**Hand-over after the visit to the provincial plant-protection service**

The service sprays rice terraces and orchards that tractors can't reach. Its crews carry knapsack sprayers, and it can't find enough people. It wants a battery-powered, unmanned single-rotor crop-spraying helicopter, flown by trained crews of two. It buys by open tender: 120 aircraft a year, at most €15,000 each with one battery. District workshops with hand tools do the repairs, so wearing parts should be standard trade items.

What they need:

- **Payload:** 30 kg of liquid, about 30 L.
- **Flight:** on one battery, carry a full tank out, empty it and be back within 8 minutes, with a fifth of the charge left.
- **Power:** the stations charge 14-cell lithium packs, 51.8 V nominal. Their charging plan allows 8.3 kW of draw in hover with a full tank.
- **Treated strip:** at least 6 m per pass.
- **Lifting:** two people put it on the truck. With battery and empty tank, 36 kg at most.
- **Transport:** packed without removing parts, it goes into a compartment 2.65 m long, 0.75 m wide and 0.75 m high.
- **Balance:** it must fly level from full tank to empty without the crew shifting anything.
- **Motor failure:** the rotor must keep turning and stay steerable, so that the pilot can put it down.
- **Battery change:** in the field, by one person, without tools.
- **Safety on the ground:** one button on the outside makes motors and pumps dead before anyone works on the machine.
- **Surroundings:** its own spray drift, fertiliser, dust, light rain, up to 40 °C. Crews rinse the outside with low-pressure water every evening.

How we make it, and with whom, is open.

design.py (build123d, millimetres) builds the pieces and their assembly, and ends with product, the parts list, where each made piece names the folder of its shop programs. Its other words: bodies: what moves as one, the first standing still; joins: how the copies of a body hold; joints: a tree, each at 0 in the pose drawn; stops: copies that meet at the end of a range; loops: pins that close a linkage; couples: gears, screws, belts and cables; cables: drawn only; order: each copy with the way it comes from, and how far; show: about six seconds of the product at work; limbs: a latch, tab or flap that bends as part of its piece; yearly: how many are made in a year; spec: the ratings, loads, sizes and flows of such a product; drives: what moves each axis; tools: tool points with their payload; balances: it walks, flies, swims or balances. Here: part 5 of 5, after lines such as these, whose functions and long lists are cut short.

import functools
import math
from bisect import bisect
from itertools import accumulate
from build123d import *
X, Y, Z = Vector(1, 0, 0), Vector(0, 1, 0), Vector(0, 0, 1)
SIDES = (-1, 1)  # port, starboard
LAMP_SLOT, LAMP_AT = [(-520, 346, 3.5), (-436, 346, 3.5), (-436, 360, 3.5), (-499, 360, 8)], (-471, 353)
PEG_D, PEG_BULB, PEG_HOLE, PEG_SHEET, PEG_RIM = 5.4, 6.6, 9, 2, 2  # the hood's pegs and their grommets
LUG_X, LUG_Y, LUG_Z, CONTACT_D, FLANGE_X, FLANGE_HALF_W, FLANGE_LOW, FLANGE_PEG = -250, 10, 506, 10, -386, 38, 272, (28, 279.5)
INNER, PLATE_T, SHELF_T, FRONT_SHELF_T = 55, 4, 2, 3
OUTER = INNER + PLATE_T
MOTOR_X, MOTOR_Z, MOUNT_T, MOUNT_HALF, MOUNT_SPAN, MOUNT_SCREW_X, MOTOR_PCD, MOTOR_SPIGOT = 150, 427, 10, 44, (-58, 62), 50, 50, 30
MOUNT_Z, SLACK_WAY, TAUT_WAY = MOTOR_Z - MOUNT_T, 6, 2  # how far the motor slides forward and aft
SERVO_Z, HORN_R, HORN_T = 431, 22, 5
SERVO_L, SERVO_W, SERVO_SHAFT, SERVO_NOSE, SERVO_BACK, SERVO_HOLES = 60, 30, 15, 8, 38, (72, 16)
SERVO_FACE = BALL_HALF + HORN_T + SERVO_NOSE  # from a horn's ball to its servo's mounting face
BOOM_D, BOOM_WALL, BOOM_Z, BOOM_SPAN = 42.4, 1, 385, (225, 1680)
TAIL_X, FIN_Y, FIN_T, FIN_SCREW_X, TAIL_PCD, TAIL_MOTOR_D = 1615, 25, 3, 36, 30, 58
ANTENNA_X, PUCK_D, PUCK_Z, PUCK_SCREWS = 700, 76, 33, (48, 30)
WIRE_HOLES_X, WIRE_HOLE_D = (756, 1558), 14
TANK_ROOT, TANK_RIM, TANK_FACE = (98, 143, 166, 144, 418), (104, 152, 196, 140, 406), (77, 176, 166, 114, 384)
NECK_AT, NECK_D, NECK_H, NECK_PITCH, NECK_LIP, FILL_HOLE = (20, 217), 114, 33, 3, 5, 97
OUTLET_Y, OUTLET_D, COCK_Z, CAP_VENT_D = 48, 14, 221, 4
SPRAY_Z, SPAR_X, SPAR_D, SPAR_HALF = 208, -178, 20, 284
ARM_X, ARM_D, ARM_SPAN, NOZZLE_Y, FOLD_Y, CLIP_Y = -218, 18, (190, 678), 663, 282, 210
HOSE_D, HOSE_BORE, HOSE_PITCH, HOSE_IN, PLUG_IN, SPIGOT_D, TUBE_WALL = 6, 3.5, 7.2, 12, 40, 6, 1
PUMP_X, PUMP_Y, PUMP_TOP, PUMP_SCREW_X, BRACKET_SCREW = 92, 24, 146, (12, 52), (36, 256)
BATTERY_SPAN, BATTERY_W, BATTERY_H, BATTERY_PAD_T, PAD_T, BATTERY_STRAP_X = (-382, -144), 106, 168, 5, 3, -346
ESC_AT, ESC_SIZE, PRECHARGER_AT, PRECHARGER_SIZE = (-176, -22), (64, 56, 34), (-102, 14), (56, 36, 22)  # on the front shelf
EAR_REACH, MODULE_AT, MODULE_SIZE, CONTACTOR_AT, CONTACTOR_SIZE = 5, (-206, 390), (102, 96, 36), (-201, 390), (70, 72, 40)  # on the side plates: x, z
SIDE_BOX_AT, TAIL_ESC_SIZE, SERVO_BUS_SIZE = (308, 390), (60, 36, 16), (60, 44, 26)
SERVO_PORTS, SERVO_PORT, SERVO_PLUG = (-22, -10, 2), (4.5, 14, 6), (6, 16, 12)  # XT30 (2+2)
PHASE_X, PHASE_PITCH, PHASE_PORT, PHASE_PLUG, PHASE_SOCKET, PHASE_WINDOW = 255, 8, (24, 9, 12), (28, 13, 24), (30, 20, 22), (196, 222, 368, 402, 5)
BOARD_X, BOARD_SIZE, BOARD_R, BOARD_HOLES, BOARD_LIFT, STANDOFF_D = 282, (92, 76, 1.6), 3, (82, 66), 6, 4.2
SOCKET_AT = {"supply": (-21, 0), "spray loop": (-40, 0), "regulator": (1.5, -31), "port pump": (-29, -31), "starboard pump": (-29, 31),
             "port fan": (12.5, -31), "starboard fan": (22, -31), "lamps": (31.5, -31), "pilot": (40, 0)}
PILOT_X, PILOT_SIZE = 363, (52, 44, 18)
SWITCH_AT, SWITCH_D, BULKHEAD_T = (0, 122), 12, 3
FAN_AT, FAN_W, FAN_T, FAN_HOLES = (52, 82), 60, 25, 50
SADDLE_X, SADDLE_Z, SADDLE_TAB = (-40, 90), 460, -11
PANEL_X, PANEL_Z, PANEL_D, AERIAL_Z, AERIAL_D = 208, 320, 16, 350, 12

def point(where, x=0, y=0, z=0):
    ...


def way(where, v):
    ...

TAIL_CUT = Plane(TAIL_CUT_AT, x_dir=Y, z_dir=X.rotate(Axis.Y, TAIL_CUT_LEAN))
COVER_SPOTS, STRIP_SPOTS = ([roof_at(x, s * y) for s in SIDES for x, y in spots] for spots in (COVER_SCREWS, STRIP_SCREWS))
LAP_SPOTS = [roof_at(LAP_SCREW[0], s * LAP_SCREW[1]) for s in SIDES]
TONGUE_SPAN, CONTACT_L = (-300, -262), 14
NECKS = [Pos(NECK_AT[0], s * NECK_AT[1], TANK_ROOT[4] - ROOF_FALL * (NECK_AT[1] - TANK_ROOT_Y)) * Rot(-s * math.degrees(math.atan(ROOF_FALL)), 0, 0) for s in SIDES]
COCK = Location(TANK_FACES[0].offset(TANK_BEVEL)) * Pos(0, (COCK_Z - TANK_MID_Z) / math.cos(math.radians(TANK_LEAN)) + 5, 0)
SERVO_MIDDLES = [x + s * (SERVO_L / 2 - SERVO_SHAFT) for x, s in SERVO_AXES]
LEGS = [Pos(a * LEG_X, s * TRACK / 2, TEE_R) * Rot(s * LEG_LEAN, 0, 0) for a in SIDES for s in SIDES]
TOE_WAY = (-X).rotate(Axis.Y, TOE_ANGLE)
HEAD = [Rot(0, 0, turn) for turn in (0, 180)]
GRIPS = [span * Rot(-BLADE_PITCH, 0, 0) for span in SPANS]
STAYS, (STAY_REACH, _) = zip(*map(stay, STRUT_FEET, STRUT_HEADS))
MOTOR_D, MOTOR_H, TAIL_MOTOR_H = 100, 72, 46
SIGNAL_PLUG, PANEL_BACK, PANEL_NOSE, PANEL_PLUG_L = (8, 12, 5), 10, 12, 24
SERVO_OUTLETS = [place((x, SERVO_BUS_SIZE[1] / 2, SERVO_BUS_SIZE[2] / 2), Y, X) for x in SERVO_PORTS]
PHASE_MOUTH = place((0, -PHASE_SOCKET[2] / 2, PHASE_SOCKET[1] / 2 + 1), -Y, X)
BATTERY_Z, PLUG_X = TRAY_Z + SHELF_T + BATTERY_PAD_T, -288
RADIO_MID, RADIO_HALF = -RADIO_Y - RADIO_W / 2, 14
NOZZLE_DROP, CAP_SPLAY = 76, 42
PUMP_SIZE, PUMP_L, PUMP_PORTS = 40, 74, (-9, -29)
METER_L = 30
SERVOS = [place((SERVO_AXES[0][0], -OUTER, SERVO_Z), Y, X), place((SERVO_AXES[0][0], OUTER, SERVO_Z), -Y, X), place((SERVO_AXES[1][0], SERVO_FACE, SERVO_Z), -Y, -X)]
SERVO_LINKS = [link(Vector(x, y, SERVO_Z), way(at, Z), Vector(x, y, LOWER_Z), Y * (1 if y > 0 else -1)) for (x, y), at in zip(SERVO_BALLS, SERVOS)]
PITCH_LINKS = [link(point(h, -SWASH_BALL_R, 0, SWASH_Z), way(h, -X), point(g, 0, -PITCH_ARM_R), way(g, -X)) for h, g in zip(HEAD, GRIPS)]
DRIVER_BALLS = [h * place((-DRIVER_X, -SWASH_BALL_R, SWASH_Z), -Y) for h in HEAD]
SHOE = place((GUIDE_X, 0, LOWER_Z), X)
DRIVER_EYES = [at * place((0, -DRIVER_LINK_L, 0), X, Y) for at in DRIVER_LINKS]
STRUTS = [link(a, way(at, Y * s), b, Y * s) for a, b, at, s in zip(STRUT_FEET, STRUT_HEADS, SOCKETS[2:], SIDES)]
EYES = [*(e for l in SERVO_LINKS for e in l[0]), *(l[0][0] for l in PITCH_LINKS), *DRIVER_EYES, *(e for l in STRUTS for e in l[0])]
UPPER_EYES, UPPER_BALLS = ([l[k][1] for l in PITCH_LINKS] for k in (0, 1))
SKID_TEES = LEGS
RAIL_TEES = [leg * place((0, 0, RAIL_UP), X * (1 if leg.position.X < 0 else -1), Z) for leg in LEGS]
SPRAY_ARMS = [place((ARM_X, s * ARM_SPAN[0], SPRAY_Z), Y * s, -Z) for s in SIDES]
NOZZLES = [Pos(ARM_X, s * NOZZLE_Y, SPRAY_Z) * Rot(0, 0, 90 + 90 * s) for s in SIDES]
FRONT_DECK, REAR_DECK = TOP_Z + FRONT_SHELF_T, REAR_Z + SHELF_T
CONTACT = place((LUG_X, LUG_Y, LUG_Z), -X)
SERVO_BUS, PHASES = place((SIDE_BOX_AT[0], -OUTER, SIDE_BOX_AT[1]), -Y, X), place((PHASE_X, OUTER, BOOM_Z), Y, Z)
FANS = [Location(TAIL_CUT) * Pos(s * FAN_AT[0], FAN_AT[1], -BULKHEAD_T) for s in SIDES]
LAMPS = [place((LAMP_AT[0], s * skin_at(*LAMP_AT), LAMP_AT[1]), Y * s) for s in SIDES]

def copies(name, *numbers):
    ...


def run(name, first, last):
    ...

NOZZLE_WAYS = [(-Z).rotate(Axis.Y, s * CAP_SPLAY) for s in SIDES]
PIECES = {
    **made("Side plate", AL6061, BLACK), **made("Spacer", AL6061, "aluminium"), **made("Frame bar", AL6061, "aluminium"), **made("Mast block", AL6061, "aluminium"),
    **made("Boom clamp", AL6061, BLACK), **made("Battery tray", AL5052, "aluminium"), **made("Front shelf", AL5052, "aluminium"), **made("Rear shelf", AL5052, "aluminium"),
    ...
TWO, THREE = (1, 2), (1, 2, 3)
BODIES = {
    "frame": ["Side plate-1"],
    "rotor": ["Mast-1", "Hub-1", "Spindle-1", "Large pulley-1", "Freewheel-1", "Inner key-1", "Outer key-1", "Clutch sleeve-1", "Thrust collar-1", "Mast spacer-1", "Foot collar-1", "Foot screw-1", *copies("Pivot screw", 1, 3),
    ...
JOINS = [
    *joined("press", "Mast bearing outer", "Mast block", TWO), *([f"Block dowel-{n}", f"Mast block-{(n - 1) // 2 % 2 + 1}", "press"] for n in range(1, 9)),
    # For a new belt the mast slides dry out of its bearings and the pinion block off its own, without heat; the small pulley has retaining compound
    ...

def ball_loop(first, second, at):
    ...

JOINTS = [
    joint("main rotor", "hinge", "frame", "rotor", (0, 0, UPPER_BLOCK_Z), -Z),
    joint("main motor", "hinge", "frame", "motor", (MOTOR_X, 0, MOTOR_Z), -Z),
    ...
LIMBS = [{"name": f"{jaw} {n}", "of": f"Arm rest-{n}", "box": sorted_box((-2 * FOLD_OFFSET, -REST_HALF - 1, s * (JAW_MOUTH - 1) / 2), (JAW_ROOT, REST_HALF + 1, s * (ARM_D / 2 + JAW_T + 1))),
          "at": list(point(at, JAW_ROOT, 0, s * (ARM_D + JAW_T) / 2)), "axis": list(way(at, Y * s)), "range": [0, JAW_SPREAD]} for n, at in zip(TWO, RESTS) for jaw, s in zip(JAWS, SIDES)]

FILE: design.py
LOOPS = [
    *(ball_loop(f"servo link {n}", "lower swash", l[1][1]) for n, l in zip(THREE, SERVO_LINKS)),
    *(ball_loop(f"pitch link {n}", "upper swash", l[1][0]) for n, l in zip(TWO, PITCH_LINKS)),
    *(ball_loop(f"driver link {n}", "upper swash", at) for n, at in zip(TWO, DRIVER_BALLS)),
    ball_loop("guide ball", "guide shoe", SHOE),
]


def lead(d, finish, *corners, bend=4, body="frame"):
    """A cable along straight runs, rounded at each corner to bend x d where there is room."""
    spots = [Vector(c) for c in corners]
    runs = [b - a for a, b in zip(spots, spots[1:])]
    wants = [0, *(bend * d * math.tan(math.radians(p.get_angle(q)) / 2) for p, q in zip(runs, runs[1:])), 0]
    room = [min(1, r.length / (a + b or 1)) for r, a, b in zip(runs, wants, wants[1:])]
    takes = [w * min(p, q) for w, p, q in zip(wants, [1, *room], [*room, 1])]
    through = []
    for a, b, r, p, q in zip(spots, spots[1:], runs, takes, takes[1:]):
        along = r.normalized()
        ends = [a + along * p, b - along * q]
        if r.length - p - q < d / 2:
            ends = ends[1:] if q == 0 else ends[:1]
        through += [[body, list(spot), list(along)] for spot in ends]
    return {"d": d, "finish": finish, "through": through}


def on_board(socket, dx=0, dy=0, up=0):
    u, v = SOCKET_AT[socket]
    return (BOARD_X + u + dx, v + dy, REAR_DECK + BOARD_LIFT + BOARD_SIZE[2] + up)


def out_of_board(socket, up, dx=0, dy=0):
    return on_board(socket, dx, dy), on_board(socket, dx, dy, up)


def hose(n, k):
    """From a flow meter, under the belly and through a spray arm, and bonded into its plug. Nylon tube, heat-set to a bight that pays out when the arm folds."""
    s, gap, low = SIDES[n - 1], SIDES[k] * HOSE_PITCH / 2, PUMP_TOP + PUMP_PORTS[1]
    corners = [(PUMP_X - METER_L - 8, PUMP_Y, low), (-24, PUMP_Y, low), (-24, 112, low + 6), (-87, 112, low + 9), (-87, 8, low + 9), (-160, 8, low + 7), (-200, 60, 180), (ARM_X, 130, SPRAY_Z), (ARM_X, ARM_SPAN[0] - 10, SPRAY_Z)]
    below = lead(HOSE_D, "white plastic", *((x, s * y, z - gap * (1.4 if y == 60 else 1)) for x, y, z in corners), bend=6)
    inside = lead(HOSE_D, "white plastic", (ARM_X, s * ARM_SPAN[0], SPRAY_Z - gap), (ARM_X, s * (ARM_SPAN[1] - PLUG_IN + 10), SPRAY_Z - gap), body=f"spray arm {n}")
    return {**below, "through": [*below["through"][:-2], *inside["through"]]}


PLUS, MINUS, SIGNAL = "red rubber", "black rubber", "grey rubber"
POLES = ((PLUS, -1), (MINUS, 1))
UNIT_BACK = ESC_AT[0] + ESC_SIZE[0] / 2
ESC_PORT, ESC_STARBOARD = (ESC_AT[1] + s * ESC_SIZE[1] / 2 for s in SIDES)
MODULE_TOP, CONTACTOR_TOP, TAIL_ESC_TOP, SERVO_BUS_TOP = (z + size[1] / 2 for (_, z), size in (
    (MODULE_AT, MODULE_SIZE), (CONTACTOR_AT, CONTACTOR_SIZE), (SIDE_BOX_AT, TAIL_ESC_SIZE), (SIDE_BOX_AT, SERVO_BUS_SIZE)))
STUD_Y, STUD_IN_X, STUD_OUT_X, PRECHARGER_TOP = 80, -215, -186, FRONT_DECK + PRECHARGER_SIZE[2]
PILOT_TOP, PUMP_BACK, PUMP_MID = REAR_DECK + PAD_T + PILOT_SIZE[2] + SIGNAL_PLUG[2], PUMP_X + PUMP_L, PUMP_TOP - PUMP_SIZE / 2
LOW_LANE, HIGH_LANE, BOARD_SIDES = SADDLE_Z - 4, SADDLE_Z + 6, ("port", "starboard")
PHASE_Y, PHASE_COLOURS, AERIAL_WIRES = point(PHASES * PHASE_MOUTH).Y, ((PLUS, -1), (MINUS, 0), (MINUS, 1)), [2 * s for s in SIDES]


def to_pilot(x, y, up):
    """Down into the plug in that port."""
    return (PILOT_X + x, y, PILOT_TOP + up), (PILOT_X + x, y, PILOT_TOP)


def to_panel(side, z):
    """Into the back of a panel socket, from outside the frame."""
    return (PANEL_X, side * (OUTER + PANEL_BACK + 17), z), (PANEL_X, side * (OUTER + PANEL_BACK), z)


def from_panel(side, z, y=5):
    """Out of the plug inside the frame."""
    return (PANEL_X, side * (INNER - PANEL_NOSE - PANEL_PLUG_L), z), (PANEL_X, side * y, z)


def from_module(x, y, lane):
    """Out of the power module's top and aft through the starboard saddles, at y."""
    return (x, y, MODULE_TOP), (x, y, lane), (SADDLE_X[1] + 100, y, lane)


def from_precharger(x, y):
    """Out of its starboard end and aft through the saddles, at y."""
    return (x, PRECHARGER_AT[1] + PRECHARGER_SIZE[0] / 2, 486), (x, y, 486), (x + 40, y, HIGH_LANE), (SADDLE_X[1] + 100, y, HIGH_LANE)


def to_servo_plug(k, z):
    """Down from z into that outlet's plug."""
    top = point(SERVO_BUS * SERVO_OUTLETS[k], z=SERVO_PLUG[2])
    return (top.X, top.Y, z), top


def phase(k):
    """From the main controller, through the port saddles and a window, to the stator."""
    y, x, z = -76 - 9 * k, MOTOR_X + 9 * k, MOTOR_Z + 7
    return [(UNIT_BACK, -28 - 9 * k, 485), (-122 - 3 * k, -28 - 9 * k, 485), (-90 - 3 * k, y, 476), (-58, y, LOW_LANE), (SADDLE_X[1] + 12, y, LOW_LANE), (x, y, z), (x, -math.sqrt(MOTOR_D ** 2 / 4 - (9 * k) ** 2), z)]


# The electrics
# 51.8 V from the 14S 28 Ah battery, 160 A in loaded hover and 240 A at most, through its plug to the power module (250 A fuse, current sensor, minus bar).
# Ahead of the contactor, live once the battery is plugged in: the precharger (2 A fuse) and the power board's inlet (2 x 1.5 mm2, 15 A fuse, surge clamp), and on
#   the board, each behind a fuse of its own, the servo regulator (4 A), both fans (0.4 A), 5 V 2 A for the flight controller and 12 V 0.2 A for the lamps.
# Behind the contactor (25 mm2):
#   main controller (2 x 25 mm2) and main motor (3 x 16 mm2, speed from its commutation);
#   by a 6 mm2 tap to the module's 50 A fuse, tail controller (2 x 4 mm2, 40 A) and tail motor (3 x 4 mm2, 58 A at most, through the 80 A phase plug and the boom).
# Behind its auxiliary contact (a loop of 2 x 1 mm2 from the board, 5 A fuse): a 2 A fuse and a switch for each pump (0.7 A, through an M16 panel socket).
# The precharger has four cores to the contactor, one to each stud and two to the coil. It charges the controllers' 4 mF through 33 ohms (1.8 A at most)
#   and closes the contactor when less than 2 V is left across it, after 0.5 s. It refuses to arm if they don't charge, or if the open contactor is found welded.
# 8.4 V 20 A, 30 A peak, from the servo regulator and its backup cell: each servo (6.7 A at most, 2 x 1 mm2 and a signal core) on a fused 15 A outlet of its own,
#   and 1 A for the flight controller's second inlet, so that it keeps control without the battery. The controller sends the regulator only the three signals.
#   Its current-limited 5 V ports feed the satellite antenna and the radio (through the M12 socket, which no other plug fits) and both flow meters.
# The flight controller commands both speed controllers, the pump switches and the precharger, and reads the current sensor. The arming switch has its own lead to
#   the precharger and lies in series with coil and resistor: it cuts both motors and both pumps, and leaves the flight controller and the servos powered.
# On the board, only like loads share a series of plug: pumps VH, fans XH, spray loop NV, 12 V lamps PH; the inlet's XT30 is male, the regulator's female.
# The lamps' plug parts from its socket as the hood is drawn off. Leads are moulded into their units or bolted under their covers; in-line plugs are left out
CABLES = [
    *(lead(9.5, c, (PLUG_X + 18, 6 + 6 * s, 478), (-234 - 6 * s, 6 + 6 * s, 478), (-234 - 6 * s, STUD_Y, 478), (-234 - 6 * s, STUD_Y, MODULE_TOP), bend=3.2) for c, s in POLES),
    lead(9.5, PLUS, (STUD_IN_X, STUD_Y, MODULE_TOP), (STUD_IN_X, STUD_Y, 481), (STUD_IN_X, -STUD_Y, 481), (STUD_IN_X, -STUD_Y, CONTACTOR_TOP), bend=3.2),
    *(lead(9.5, c, (STUD_OUT_X, s * STUD_Y, top), (STUD_OUT_X, s * STUD_Y, 485), (STUD_OUT_X, y, 485), bend=3.2) for (c, s), top, y in zip(POLES, (CONTACTOR_TOP, MODULE_TOP), (ESC_PORT, ESC_STARBOARD))),
    lead(5, PLUS, (STUD_OUT_X - 9, -STUD_Y, CONTACTOR_TOP), (STUD_OUT_X - 9, -STUD_Y, 484), (STUD_IN_X, -48, 492), (STUD_IN_X, 48, 492), (-201, STUD_Y, 484), (-201, STUD_Y, MODULE_TOP)),
    *(lead(8, c, *phase(k), bend=3.2) for k, c in enumerate((PLUS, MINUS, "blue rubber"))),
    *(lead(4, c, *from_module(-162, 69 - 3 * s, LOW_LANE), (298 + 3 * s, 69 - 3 * s, LOW_LANE), (298 + 3 * s, 69 - 3 * s, TAIL_ESC_TOP)) for c, s in POLES),
    lead(5, MINUS, *from_module(-174, 68, HIGH_LANE), (225, 60, 470), *out_of_board("supply", 34)[::-1]),
    lead(3, SIGNAL, *from_module(-174, 74, HIGH_LANE), (300, 56, 480), *to_pilot(-6, 14, 24)),
    lead(3, MINUS, (-168, 88, MODULE_TOP), (-168, 88, 484), (-168, 20, 484), (PRECHARGER_AT[0] - PRECHARGER_SIZE[1] / 2, 20, 484)),
    lead(4, MINUS, (-110, -4, PRECHARGER_TOP), (-110, -4, 507), (-122, -66, 507), (-172, -94, 470), (-172, -94, CONTACTOR_TOP), bend=3.2),
    lead(3, SIGNAL, *from_precharger(-112, 80), (300, 66, 486), *to_pilot(-6, 0, 30)),
    lead(3, SIGNAL, *from_precharger(-94, 85), (340, 72, 470), (385, 42, 470), TAIL_CUT.from_local_coords((*SWITCH_AT, -32)), TAIL_CUT.from_local_coords((*SWITCH_AT, -16))),
    lead(4, MINUS, (-172, -66, CONTACTOR_TOP), (-172, -66, LOW_LANE), (190, -66, LOW_LANE), (214, -56, 462), *out_of_board("spray loop", 26)[::-1]),
    *(lead(3, c, *out_of_board("regulator", 22 + 2 * s, -2.5 * s), (321, -72 - 4 * s, 458 + 2 * s), (321, -72 - 4 * s, SERVO_BUS_TOP)) for c, s in POLES),
    lead(3, MINUS, (331, -67, SERVO_BUS_TOP), (331, -67, 470), *to_pilot(-18, -14, 14)),
    lead(3, SIGNAL, (331, -76, SERVO_BUS_TOP), (331, -76, 478), *to_pilot(6, -14, 22)),
    lead(4, MINUS, (SERVO_MIDDLES[0] + SERVO_L / 2, -90, 422), (214, -90, 422), (250, -78, 446), *to_servo_plug(0, 446)),
    lead(4, MINUS, (SERVO_MIDDLES[0] + SERVO_L / 2, 90, 422), (214, 90, 422), (298, 92, 456), (298, 84, 496), *to_servo_plug(1, 496)),
    lead(4, MINUS, (SERVO_MIDDLES[1], SERVO_FACE + SERVO_BACK, SERVO_Z), (SERVO_MIDDLES[1], 78, SERVO_Z), (-54, 78, LOW_LANE), (270, 78, LOW_LANE), (310, 90, 460), (310, 84, 496), *to_servo_plug(2, 496)),
    lead(4, SIGNAL, *out_of_board("pilot", 34), *to_pilot(-18, 0, 16), bend=3),
    *(lead(3.3, c, (SIDE_BOX_AT[0] - TAIL_ESC_SIZE[0] / 2, PHASE_Y, BOOM_Z + k * PHASE_PITCH), (PHASE_X + PHASE_SOCKET[2] / 2, PHASE_Y, BOOM_Z + k * PHASE_PITCH)) for c, k in PHASE_COLOURS),
    *(lead(3.3, c, point(PHASES * PHASE_MOUTH, k * PHASE_PITCH, 0, PHASE_PLUG[2]), (PANEL_X, PHASE_Y, BOOM_Z + k * PHASE_PITCH), (PANEL_X, 5, z), (WIRE_HOLES_X[1], 5, z), (WIRE_HOLES_X[1], 32.5, z),
           (TAIL_X - TAIL_MOTOR_D / 2, 32.5, z)) for c, k in PHASE_COLOURS for z in [BOOM_Z + 3.4 * k]),
    lead(2.5, SIGNAL, (325, 68, TAIL_ESC_TOP), (325, 68, 466), *to_pilot(-18, 14, 12)),
    lead(2.5, SIGNAL, (-160, ESC_PORT, 484), (-160, -66, 484), (-120, -66, HIGH_LANE), (200, -66, HIGH_LANE), (300, -50, 486), *to_pilot(-6, -14, 28)),
    *(lead(3.5, MINUS, *to_pilot(6 + 12 * k, 0, 16)[::-1], (352 + 3 * k, -88 - 5 * k, 466), (345, -90 - 5 * k, 372 - 2 * k), (250, -90 - 5 * k, 372 - 2 * k), *to_panel(-1, AERIAL_Z + dz)) for k, dz in enumerate(AERIAL_WIRES)),
    *(lead(3.5, MINUS, (PANEL_X + dz, -INNER + PANEL_NOSE + PANEL_PLUG_L, AERIAL_Z), (PANEL_X + dz, -5, AERIAL_Z), (PANEL_X + dz, -5, BOOM_Z - dz), (WIRE_HOLES_X[0], -5, BOOM_Z - dz), (WIRE_HOLES_X[0], 34, BOOM_Z - dz), *end)
      for dz, end in zip(AERIAL_WIRES[::-1], ([(WIRE_HOLES_X[0] - 6, 34, BOOM_Z - 30), (WIRE_HOLES_X[0] - 6, RADIO_MID, BOOM_Z - 34), (WIRE_HOLES_X[0] - 6, RADIO_MID, BOOM_Z - RADIO_HALF)],
                                              [(ANTENNA_X, 30, BOOM_Z + 12), (ANTENNA_X, 30, BOOM_Z + PUCK_Z)]))),
    *(lead(3.5, MINUS, *out_of_board(f"{side} pump", 13), (236, 98 * s, 448), (186, 98 * s, 395), *to_panel(s, PANEL_Z + 2)) for side, s in zip(BOARD_SIDES, SIDES)),
    *(lead(3.5, MINUS, *from_panel(s, PANEL_Z + 2, 3), (220, 9 * s, 296), (166, 12 * s, 288), (166, 12 * s, 250), (190, PUMP_Y * s, PUMP_MID), (PUMP_BACK, PUMP_Y * s, PUMP_MID)) for s in SIDES),
    *(lead(2.5, SIGNAL, *to_pilot(18, 14 * s, 11)[::-1], (362, 80 * s, 452), (352, 84 * s, 346), (280, 88 * s, 336), *to_panel(s, PANEL_Z - 2)) for s in SIDES),
    *(lead(2.5, SIGNAL, *from_panel(s, PANEL_Z - 2, 10), (190, 5 * s, 306), (166, 5 * s, 300), (166, 5 * s, 250), (172, 2 * s, 100),
           (PUMP_X - METER_L / 2, PUMP_Y * s, 96), (PUMP_X - METER_L / 2, PUMP_Y * s, PUMP_TOP + PUMP_PORTS[1] - 8.5)) for s in SIDES),
    *(lead(2.5, MINUS, *out_of_board(f"{side} fan", 16), (322, 40 * s, 456 + 6 * (s > 0)), (390, FAN_AT[0] * s, 466), point(at, 0, FAN_W / 2 + 15, -20), point(at, 0, FAN_W / 2, -20)) for side, s, at in zip(BOARD_SIDES, SIDES, FANS)),
    lead(2.5, MINUS, *out_of_board("lamps", 30), (280, -72, HIGH_LANE + 4), (200, -72, HIGH_LANE), (-130, -72, HIGH_LANE), (-180, -64, 500), (-224, -56, 502), (-224, LUG_Y, LUG_Z), point(CONTACT, z=-12)),
    *(lead(2.5, MINUS, (LUG_X - PEG_RIM - CONTACT_L, LUG_Y + 1.3 * s, LUG_Z), (-300, LUG_Y + 1.3 * s, LUG_Z - 1), (-384, LUG_Y + 1.3 * s, 473), (-446, LUG_Y + 1.3 * s, 428), (LAMP_AT[0], 20 * s, 390),
           (LAMP_AT[0], 26 * s, LAMP_AT[1]), point(at, z=-12)) for s, at in zip(SIDES, LAMPS)),
    *(lead(8, "white plastic", (22, s * OUTLET_Y, TANK_ROOT[1] - 20), (34, s * OUTLET_Y, TANK_ROOT[1] - 20), (68, s * PUMP_Y, PUMP_TOP + PUMP_PORTS[0]), (PUMP_X - 12, s * PUMP_Y, PUMP_TOP + PUMP_PORTS[0])) for s in SIDES),
    *(hose(n, k) for n in TWO for k in (0, 1)),
]


def put(names, along=None, travel=60):
    return {"put": [names] if isinstance(names, str) else names, **({"from": list(along.normalized()), "travel": travel} if along else {})}


def built(name, steps, along, travel):
    """A group that is built aside and then put in."""
    return [{"group": name, "steps": steps}, put(f"@{name}", along, travel)]


def bearing(name, n, along, travel=30):
    return put([f"{name} outer-{n}", f"{name} inner-{n}"], along, travel)


def rod_end(n, at, kind="Link"):
    return put([f"{kind} eye-{n}", f"{kind} ball-{n}"], way(at, -X), 15)


def locked_end(n):
    return [put(f"Jam nut-{n}", way(EYES[n - 1], -X), 15), rod_end(n, EYES[n - 1])]


def servo_steps(n):
    out = way(SERVOS[n - 1], Z)
    unit = [f"Servo case-{n}", f"Servo output-{n}"]
    mount = [put(unit, -out, 60), put(run("Servo screw", 4 * n - 3, 4 * n), -out, 20)] if n < 3 else [put(run("Servo post", 1, 4), out, 40), put(unit, out, 70), put(run("Servo post screw", 1, 4), out, 60)]
    return [*mount, put(f"Servo horn-{n}", out, 20), put(f"Horn screw-{n}", out, 20),
            *built(f"servo link {n}", [put(f"Servo rod-{n}"), *locked_end(2 * n - 1), *locked_end(2 * n)], out, 30), put(f"Horn ball screw-{n}", out, 25)]


def grip_steps(n):
    out, ahead = way(GRIPS[n - 1], X), way(GRIPS[n - 1], -Y)
    grip = [put(f"Grip-{n}"), put(f"Grip bearing-{2 * n - 1}", -out, 30), put(f"Grip bearing-{2 * n}", out, 90), put(f"Pitch arm-{n}", ahead, 20), put(run("Arm screw", 2 * n - 1, 2 * n), ahead, 40)]
    return [put(f"Head spacer-{n}", out), *built(f"grip {n}", grip, out, 60), put(f"Backing washer-{n}", out, 90), put([f"Thrust bearing seat-{n}", f"Thrust bearing race-{n}"], out, 90),
            put(f"Spindle washer-{n}", out, 80), put(f"Spindle screw-{n}", out, 90)]


def pitch_link_steps(n):
    ahead, top = way(HEAD[n - 1], -X), UPPER_EYES[n - 1]
    rod = [put(f"Pitch rod-{n}"), *locked_end(6 + n), put(f"Tracking nut-{n}", way(top, -X), 15), rod_end(n, top, "Tracking")]
    return [*built(f"pitch link {n}", rod, ahead, 15), put(f"Ball screw-{3 + n}", ahead, 30)]


def driver_steps(n):
    ahead, aside = way(HEAD[n - 1], -X), way(HEAD[n - 1], -Y)
    driver = [put(f"Driver link-{n}"), put(f"Driver stud-{n}", way(DRIVER_EYES[n - 1], -X), 15), rod_end(8 + n, DRIVER_EYES[n - 1])]
    return [put(f"Driver arm-{n}", ahead, 20), put(f"Pivot screw-{2 * n - 1}", ahead, 20), *built(f"driver {n}", driver, aside, 30), put(f"Pivot screw-{2 * n}", ahead, 20),
            put(f"Ball screw-{5 + n}", aside, 30), put(f"Ball screw-{9 + n}", -aside, 30)]


def gear_steps(n):
    """One skid with its two legs; the rail's tees slide down the legs together."""
    up, pair = way(LEGS[n - 1], Z), (n, n + 2)
    rail = [put(f"Rail-{n}"), put(f"Rail sleeve-{n}", X, 220), put(f"Tee-{n + 4}", -X), put(f"Tee-{n + 6}", X)]
    return [put(f"Skid-{n}"), put(f"Tee-{n}", X, 460), put(f"Tee-{n + 2}", X, 160), put(f"Skid cap-{2 * n - 1}", TOE_WAY, 20), put(f"Skid cap-{2 * n}", X, 20),
            put(copies("Leg", *pair), up, 40), *built(f"rail {n}", rail, up, 140), put(copies("Leg socket", *pair), up, 40),
            *(put(run("Tee screw", 2 * k - 1, 2 * k), way((*SKID_TEES, *RAIL_TEES)[k - 1], -Y), 20) for k in (n, n + 2, n + 4, n + 6))]


def spray_steps(n):
    out = Y * SIDES[n - 1]
    caps = [put(f"Nozzle cap-{2 * n - 1 + k}", way(NOZZLES[n - 1] * Rot(0, 180 + s * CAP_SPLAY, 0), Z), 20) for k, s in enumerate(SIDES)]
    arm = [put(f"Spray arm-{n}"), put(f"Fold collar-{n}", -out, 120), put(f"Hose grommet-{n}", -out, 15), put(f"Arm plug-{n}", out, 50), put(f"Nozzle body-{n}", out, 70), put(f"Nozzle screw-{n}", Z, 25), *caps]
    return [put(("Left hanger-1", "Right hanger-1")[n - 1], out, 220), put(f"Arm rest-{n}", out, 100), put(f"Fold block-{n}", out, 40),
            *built(f"spray arm {n}", arm, out, 120), put(f"Fold bolt-{n}", Z, 40), put(f"Disc spring-{n}", -Z, 20), put(f"Fold nut-{n}", -Z, 20)]


def strut_steps(n):
    out, along = Y * SIDES[n - 1], way(STRUTS[n - 1][2], Z)
    tube = [put(f"Strut-{n}"), put(f"Strut plug-{2 * n - 1}", -along, 25), put(f"Strut plug-{2 * n}", along, 25)]
    ends = [rod_end(k, EYES[k - 1]) for k in (9 + 2 * n, 10 + 2 * n)]
    return [*built(f"strut {n}", [*tube, *ends], way(STAYS[n - 1], Z), 25), put(f"Ball screw-{7 + n}", way(STRUTS[n - 1][1][0], Z), 30), put(f"Strut screw-{n}", out, 25)]


def blade_steps(n):
    out, up, ahead = (way(GRIPS[n - 1], v) for v in (X, Z, -Y))
    blade = [put(f"Blade-{n}"), put(f"Edge tape-{n}", ahead, 30), put(f"Blade shim-{2 * n - 1}", -up, 10), put(f"Blade shim-{2 * n}", up, 10)]
    return [*built(f"blade {n}", blade, out, 60), put(f"Blade bolt-{n}", up), put(f"Blade washer-{n}", -up, 20), put(f"Blade nut-{n}", -up, 20)]


def neck_steps(n):
    up = way(NECKS[n - 1], Z)
    return [put(f"Filler neck-{n}", up, 40), *built(f"cap {n}", [put(f"Tank cap-{n}"), put(f"Cap gasket-{n}", -up, 40), put(f"Vent valve-{n}", -up, 40)], up, 40)]


def block_steps(n):
    block = [put(f"Mast block-{n}"), bearing("Mast bearing", n, Z * SIDES[n - 1]), put(run("Block dowel", 2 * n - 1, 2 * n), -Y, 15), put(run("Block dowel", 2 * n + 3, 2 * n + 4), Y, 15)]
    return built(f"mast block {n}", block, -Y, 130)


def plate_steps(n):
    """What a side plate carries for the leads."""
    out, pair = Y * SIDES[n - 1], (2 * n - 1, 2 * n)
    sockets = [put("Aerial socket-1", out, 25), put("Aerial nut-1", -out, 20)] if n == 1 else []
    return [put(f"Side plate-{n}"), put(f"Panel socket-{n}", out, 25), put(f"Panel nut-{n}", -out, 20), *sockets, put(copies("Cable saddle", *pair), out, 20), put(copies("Saddle screw", *pair), out, 20)]


def well_nuts(*numbers):
    return [put(f"Well nut-{k}", way(COVER_SPOTS[k - 1], Z), 15) for k in numbers]


def rear_shell_steps(n):
    """In from the side behind the tank, over the strut, and forward between tank and frame."""
    side, out, pair = ("Left", "Right")[n - 1], Y * SIDES[n - 1], (3 * n - 1, 3 * n)
    lap = built(f"lap {n}", [put(f"{side} lap-1"), put(f"Lap insert-{n}", way(LAP_SPOTS[n - 1], Z), 10)], -out, 30)
    return [{"group": f"rear shell {n}", "steps": [put(f"{side} rear shell-1"), *lap, put(copies("Shell grommet", *pair), -out, 10), *well_nuts(*pair)]},
            {"put": [f"@rear shell {n}"], "path": [[125, 0, 0], [0, 0, 22], list(out * 150)]}, put(copies("Shell screw", *pair), out, 20)]


def front_half_steps(n):
    return [put(("Left shell-1", "Right shell-1")[n - 1]), put(f"Shell grommet-{3 * n - 2}", -Y * SIDES[n - 1], 10), put(f"Belly grommet-{n}", Z, 10), *well_nuts(3 * n - 2)]


FRONT_SHELL_STEPS = [
    *front_half_steps(1), *built("strip", [put("Seam strip-1"), put(["Hood grommet-3", "Lamp socket-1"], -X, 15)], -Z, 20), *built("right shell", front_half_steps(2), Y, 60),
    *(put(f"Strip screw-{k}", way(at, Z), 15) for k, at in enumerate(STRIP_SPOTS, 1)),
]
UNDERCARRIAGE = [
    *gear_steps(1), put(copies("Cross beam", *TWO), way(LEGS[0], Z), 40), *built("right gear", gear_steps(2), -way(LEGS[1], Z), 40), put(copies("Strut lug", *TWO), X, 20), put(run("Socket bolt", 5, 8), X, 40),
    *built("spray boom", [put("Spray spar-1"), *spray_steps(1), *spray_steps(2)], -X, 30), put(run("Socket bolt", 1, 4), -X, 40),
    *built("tank", [put("Tank-1"), put(copies("Tank outlet", *TWO), -Z, 25), put("Drain cock-1", way(COCK, Z), 20), *neck_steps(1), *neck_steps(2)], Z, 170),
    {"put": ["Tank strap-1"], "in_place": "tied"},  # laid round the belly and screwed down
    put(copies("Strap plate", *TWO), -Z, 20), put(copies("Strap screw", *TWO), -Z, 20),
]


ORDER = [
    *plate_steps(2), *servo_steps(2), *servo_steps(3), *block_steps(1), *block_steps(2),
    put([*copies("Boom clamp", *TWO), *copies("Frame bar", *TWO), *run("Spacer", 1, 8)], -Y, 130), put(run("Frame screw", 21, 40), Y, 25),
    put("Thrust collar-1", Z, 15), put("Mast spacer-1", -Z, 15),
    *built("large pulley", [put("Clutch sleeve-1"), put("Clutch bush-2", -Z, 50), put("Inner key-1", X, 10), put("Freewheel-1", -Z, 40), put("Outer key-1", X, 10),
                            put("Large pulley-1", -Z, 50), put("Clutch bush-1", -Z, 20), put("Belt-1", Z, 70)], -Y, 220),
    put("Mast-1", Z, 150), put("Cross bolt-1", -X, 50), put("Cross washer-1", X, 20), put("Cross nut-1", X, 20), put("Foot collar-1", -Z, 20), put("Foot screw-1", -Z, 30),
    put("Swash guide-1", X, 20), put(copies("Guide screw", *TWO), X, 20),
    *built("swashplate", [put("Upper swash ring-1"), put(["Swash race-1", "Swash ball-1"], Z, 30),
                          *built("lower ring", [put("Lower swash ring-1"), bearing("Swash bearing", 1, Z), put("Outer snap ring-1", Z, 10), put("Guide pin-1", X, 20)], -Z, 20),
                          put("Inner snap ring-1", -Z, 10),
                          *built("shoe", [put("Guide shoe-1"), put(["Guide race-1", "Guide ball-1"], X, 15)], X, 25)], Z, 110),
    put("Ball screw-2", Y, 30), put("Ball screw-3", -Y, 30),
    {"group": "motor", "steps": [put("Motor mount-1"), put(["Main motor stator-1", "Main motor rotor-1"], Z, 90), put(run("Motor screw", 1, 4), -Z, 70), put("Key-1", X, 10), put("Small pulley-1", -Z, 70),
                                 bearing("Pinion bearing", 1, -Z), put(copies("Pillar", *TWO), -Z, 20), put(copies("Pillar screw", *TWO), Z, 90)]},
    {"put": ["@motor"], "path": [[-SLACK_WAY, 0, 0], [0, 0, 150]]},  # lowered into the slack belt and slid aft
    put("Pinion block-1", -Z, 30), put(copies("Pillar screw", 3, 4), -Z, 25),
    *built("port plate", [*plate_steps(1), *servo_steps(1)], -Y, 90),
    put(run("Frame screw", 1, 20), -Y, 25), put("Ball screw-1", -Y, 30),
    put("Jack screw-1", X, 30), put(run("Mount washer", 1, 4), Z, 80), put(run("Mount screw", 1, 4), Z, 100),

    *built("head", [put("Hub-1"), put("Damper-1", -Y, 20), put("Damper-2", Y, 20), put("Spindle-1", Y, 140), *grip_steps(1), *grip_steps(2)], Z, 50),
    put("Cross bolt-2", -X, 50), put("Cross washer-2", X, 20), put("Cross nut-2", X, 20), *pitch_link_steps(1), *pitch_link_steps(2), *driver_steps(1), *driver_steps(2),

    *built("tray", [put("Battery tray-1"), put(copies("Hood grommet", *TWO), -X, 10)], -X, 260), put(run("Shelf screw", 1, 4), Z, 20), put("Battery pad-1", Z, 30),
    *built("bulkhead", [put("Bulkhead-1"), put(copies("Fan", *TWO), -TAIL_CUT.z_dir, 15), put(run("Fan screw", 1, 4), TAIL_CUT.z_dir, 40), put(run("Fan nut", 1, 4), -TAIL_CUT.z_dir, 15),
                        put("Arming switch-1", TAIL_CUT.z_dir, 25), put("Switch nut-1", -TAIL_CUT.z_dir, 18)], X, 120),
    put(copies("Bulkhead screw", *TWO), X, 60),
    *built("tail", [put("Tail boom-1"), put("Strut ring-1", X, 540), put("Tail plug-1", X, 120), put(copies("Wire grommet", *TWO), Y, 10), put(copies("Fin saddle", *TWO), Y, 20),
                    *built("tail drive", [put("Fin-1"), put(["Tail motor stator-1", "Tail motor rotor-1"], Y, 20), put(run("Tail motor screw", 1, 4), -Y, 20)], Y, 20),
                    put(copies("Fin screw", *TWO), Y, 70),
                    *built("antennas", [put("Antenna bracket-1"), put("Satellite antenna-1", Z, 20), put(run("Antenna screw", 1, 4), -Z, 17), put("Radio-1", -Y, 30),
                                        put(copies("Radio screw", *TWO), -Y, 30), put("Post antenna-1", Z, 20), put("Whip antenna-1", -Z, 20),
                                        *(put(f"{name}-{n}", way(at, Z), 20) for n, at in zip(TWO, STAYS) for name in ("Stay", "Stay clip"))], -X, 560),
                    put("Bracket screw-1", Y, 30)], X, 250),
    put(copies("Pinch screw", *TWO), Z, 25), put(["Panel plug-1", "Aerial plug-1"], Y, 12), put("Panel plug-2", -Y, 12),
    *built("rear shelf", [put("Rear shelf-1"), put(run("Board standoff", 1, 4), Z, 20)], Z, 50),
    put("Front shelf-1", Z, 20), put(run("Shelf screw", 5, 12), Z, 20), put(["Main controller-1", "Precharger-1"], Z, 20), put(run("Unit screw", 1, 4), Z, 45),
    put("Power board-1", Z, 20), put(run("Board screw", 1, 4), Z, 20), put("Isolator-1", Z, 20), put("Flight controller-1", Z, 20), put(run("Signal plug", 1, 11), Z, 10),
    put(["Servo regulator-1", "Contactor-1"], -Y, 20), put(run("Side unit screw", 1, 4), -Y, 50), put(run("Servo plug", 1, 3), Z, 10),
    put(["Tail controller-1", "Power module-1", "Phase socket-1"], Y, 20), put(run("Side unit screw", 5, 10), Y, 45), put("Phase plug-1", -X, 15),
    put([*run("Shell post", 1, 2), "Rear post-1"], -Y, 20), put([*run("Shell post", 3, 4), "Rear post-2"], Y, 20), put([*copies("Belly post", *TWO), *copies("Tank pad", *TWO)], -Z, 20),

    *built("undercarriage", UNDERCARRIAGE, -Z, 260), put(run("Gear bolt", 1, 4), -Z, 40),
    *built("pumps", [put("Pump bracket-1"), put(copies("Pump", *TWO), -Z, 20), put(run("Pump screw", 1, 4), Z, 20), put(copies("Flow meter", *TWO), -X, 20)], X, 40),
    put(copies("Pump bracket screw", *TWO), X, 20), *strut_steps(1), *strut_steps(2),
    # The whole canopy goes on, and comes off, with the aircraft on its skids and the tank in place
    *rear_shell_steps(1), *rear_shell_steps(2), *built("front shell", FRONT_SHELL_STEPS, -X, 520),
    *(put(f"Shell screw-{3 * n - 2}", Y * s, 20) for n, s in zip(TWO, SIDES)), put(copies("Belly screw", *TWO), -Z, 20), *(put(f"Lap screw-{n}", way(at, Z), 15) for n, at in zip(TWO, LAP_SPOTS)),
    {"put": ["Roof cover-1"], "path": [[0, 0, 12], [260, 0, 0], [0, 0, 120]]},
    *(put(f"Cover {part}-{n}", way(at, Z), 20) for n, at in enumerate(COVER_SPOTS, 1) for part in ("washer", "screw")),
    put("Propeller-1", Y, 20), put(copies("Propeller screw", *TWO), Y, 25),
    *blade_steps(1), *blade_steps(2),
    put("Battery-1", -X, 280), {"put": ["Battery strap-1", "Front strap-1"], "in_place": "tied"}, put("Battery plug-1", Z, 16),
    *built("hood", [put("Left hood-1"), put("Right hood-1", Y, 30), *built("tongue", [put("Hood tongue-1"), put("Lamp plug-1", X, 20)], -Z, 20), put("Hood foot-1", Z, 20),
                    put("Left bezel-1", -Y, 30), put("Right bezel-1", Y, 30), put("Lamp-1", -Y, 20), put("Lamp-2", Y, 20)], -X, 260),
]

product = {
    "name": "Single-rotor crop-spraying helicopter",
    "yearly": 120,
    "pieces": PIECES,
    "bodies": BODIES,
    "joins": JOINS,
    "joints": JOINTS,
    "loops": LOOPS,
    "limbs": LIMBS,
    "stops": [{"joint": f"arm fold {n}", "at": at, "between": pair} for n in TWO for at, pair in ((0, [f"Spray arm-{n}", f"Arm rest-{n}"]), (90, [f"Fold collar-{n}", f"Fold block-{n}"]))],
    "couples": [{"follows": "main motor", "drive": "main rotor", "between": ["Small pulley-1", "Large pulley-1"], "belt": "Belt-1"}],
    "drives": [{"joint": "main rotor", "by": ["Main motor stator-1", "Main motor rotor-1"], "rated": 52, "peak": 65, "speed": 8400},
               {"joint": "tail rotor", "by": ["Tail motor stator-1", "Tail motor rotor-1"], "rated": 1.8, "peak": 2.5, "speed": 54000},
               *({"joint": f"servo {n}", "by": [f"Servo case-{n}", f"Servo output-{n}"], "rated": 2.3, "peak": 7, "speed": 460} for n in THREE)],
    "tools": [{"on": "Tank-1", "at": [0, 0, 280], "payload_kg": 30}],
    "balances": True,
    "cables": CABLES,
    "order": ORDER,
    "show": [{"move": {"servo 1": 24, "servo 2": 24, "servo 3": 24}, "seconds": 0.7}, {"move": {"servo 1": -14, "servo 2": 4, "servo 3": -5}, "seconds": 0.7},
             {"light": True, "seconds": 0.2}, {"move": {"servo 1": 17, "servo 2": 17, "servo 3": 5, "main rotor": 360, "tail rotor": 1800}, "seconds": 2},
             {"move": {"main rotor": 1080, "tail rotor": 5400}, "seconds": 2.4, "steady": True}],
    "spec": {"grams": 28000, "volts": 51.8, "watts": 8300,  # the mass is an estimate, with battery and dry tank
             "flows": [*({"of": "water", "bar": 0.03, "in": list(point(n, z=NECK_H - 5)), "out": [20, s * OUTLET_Y, TANK_ROOT[1] - 20], "bore": 5} for n, s in zip(NECKS, SIDES)),
                       *({"of": "water", "bar": 4, "in": list(point(arm, HOSE_PITCH / 2, 0, ARM_SPAN[1] - ARM_SPAN[0] - PLUG_IN + HOSE_IN)),
                          "out": list(point(head, z=-NOZZLE_DROP) + way(head, NOZZLE_WAYS[0]) * 37), "bore": 1.2} for arm, head in zip(SPRAY_ARMS, NOZZLES))]},
}
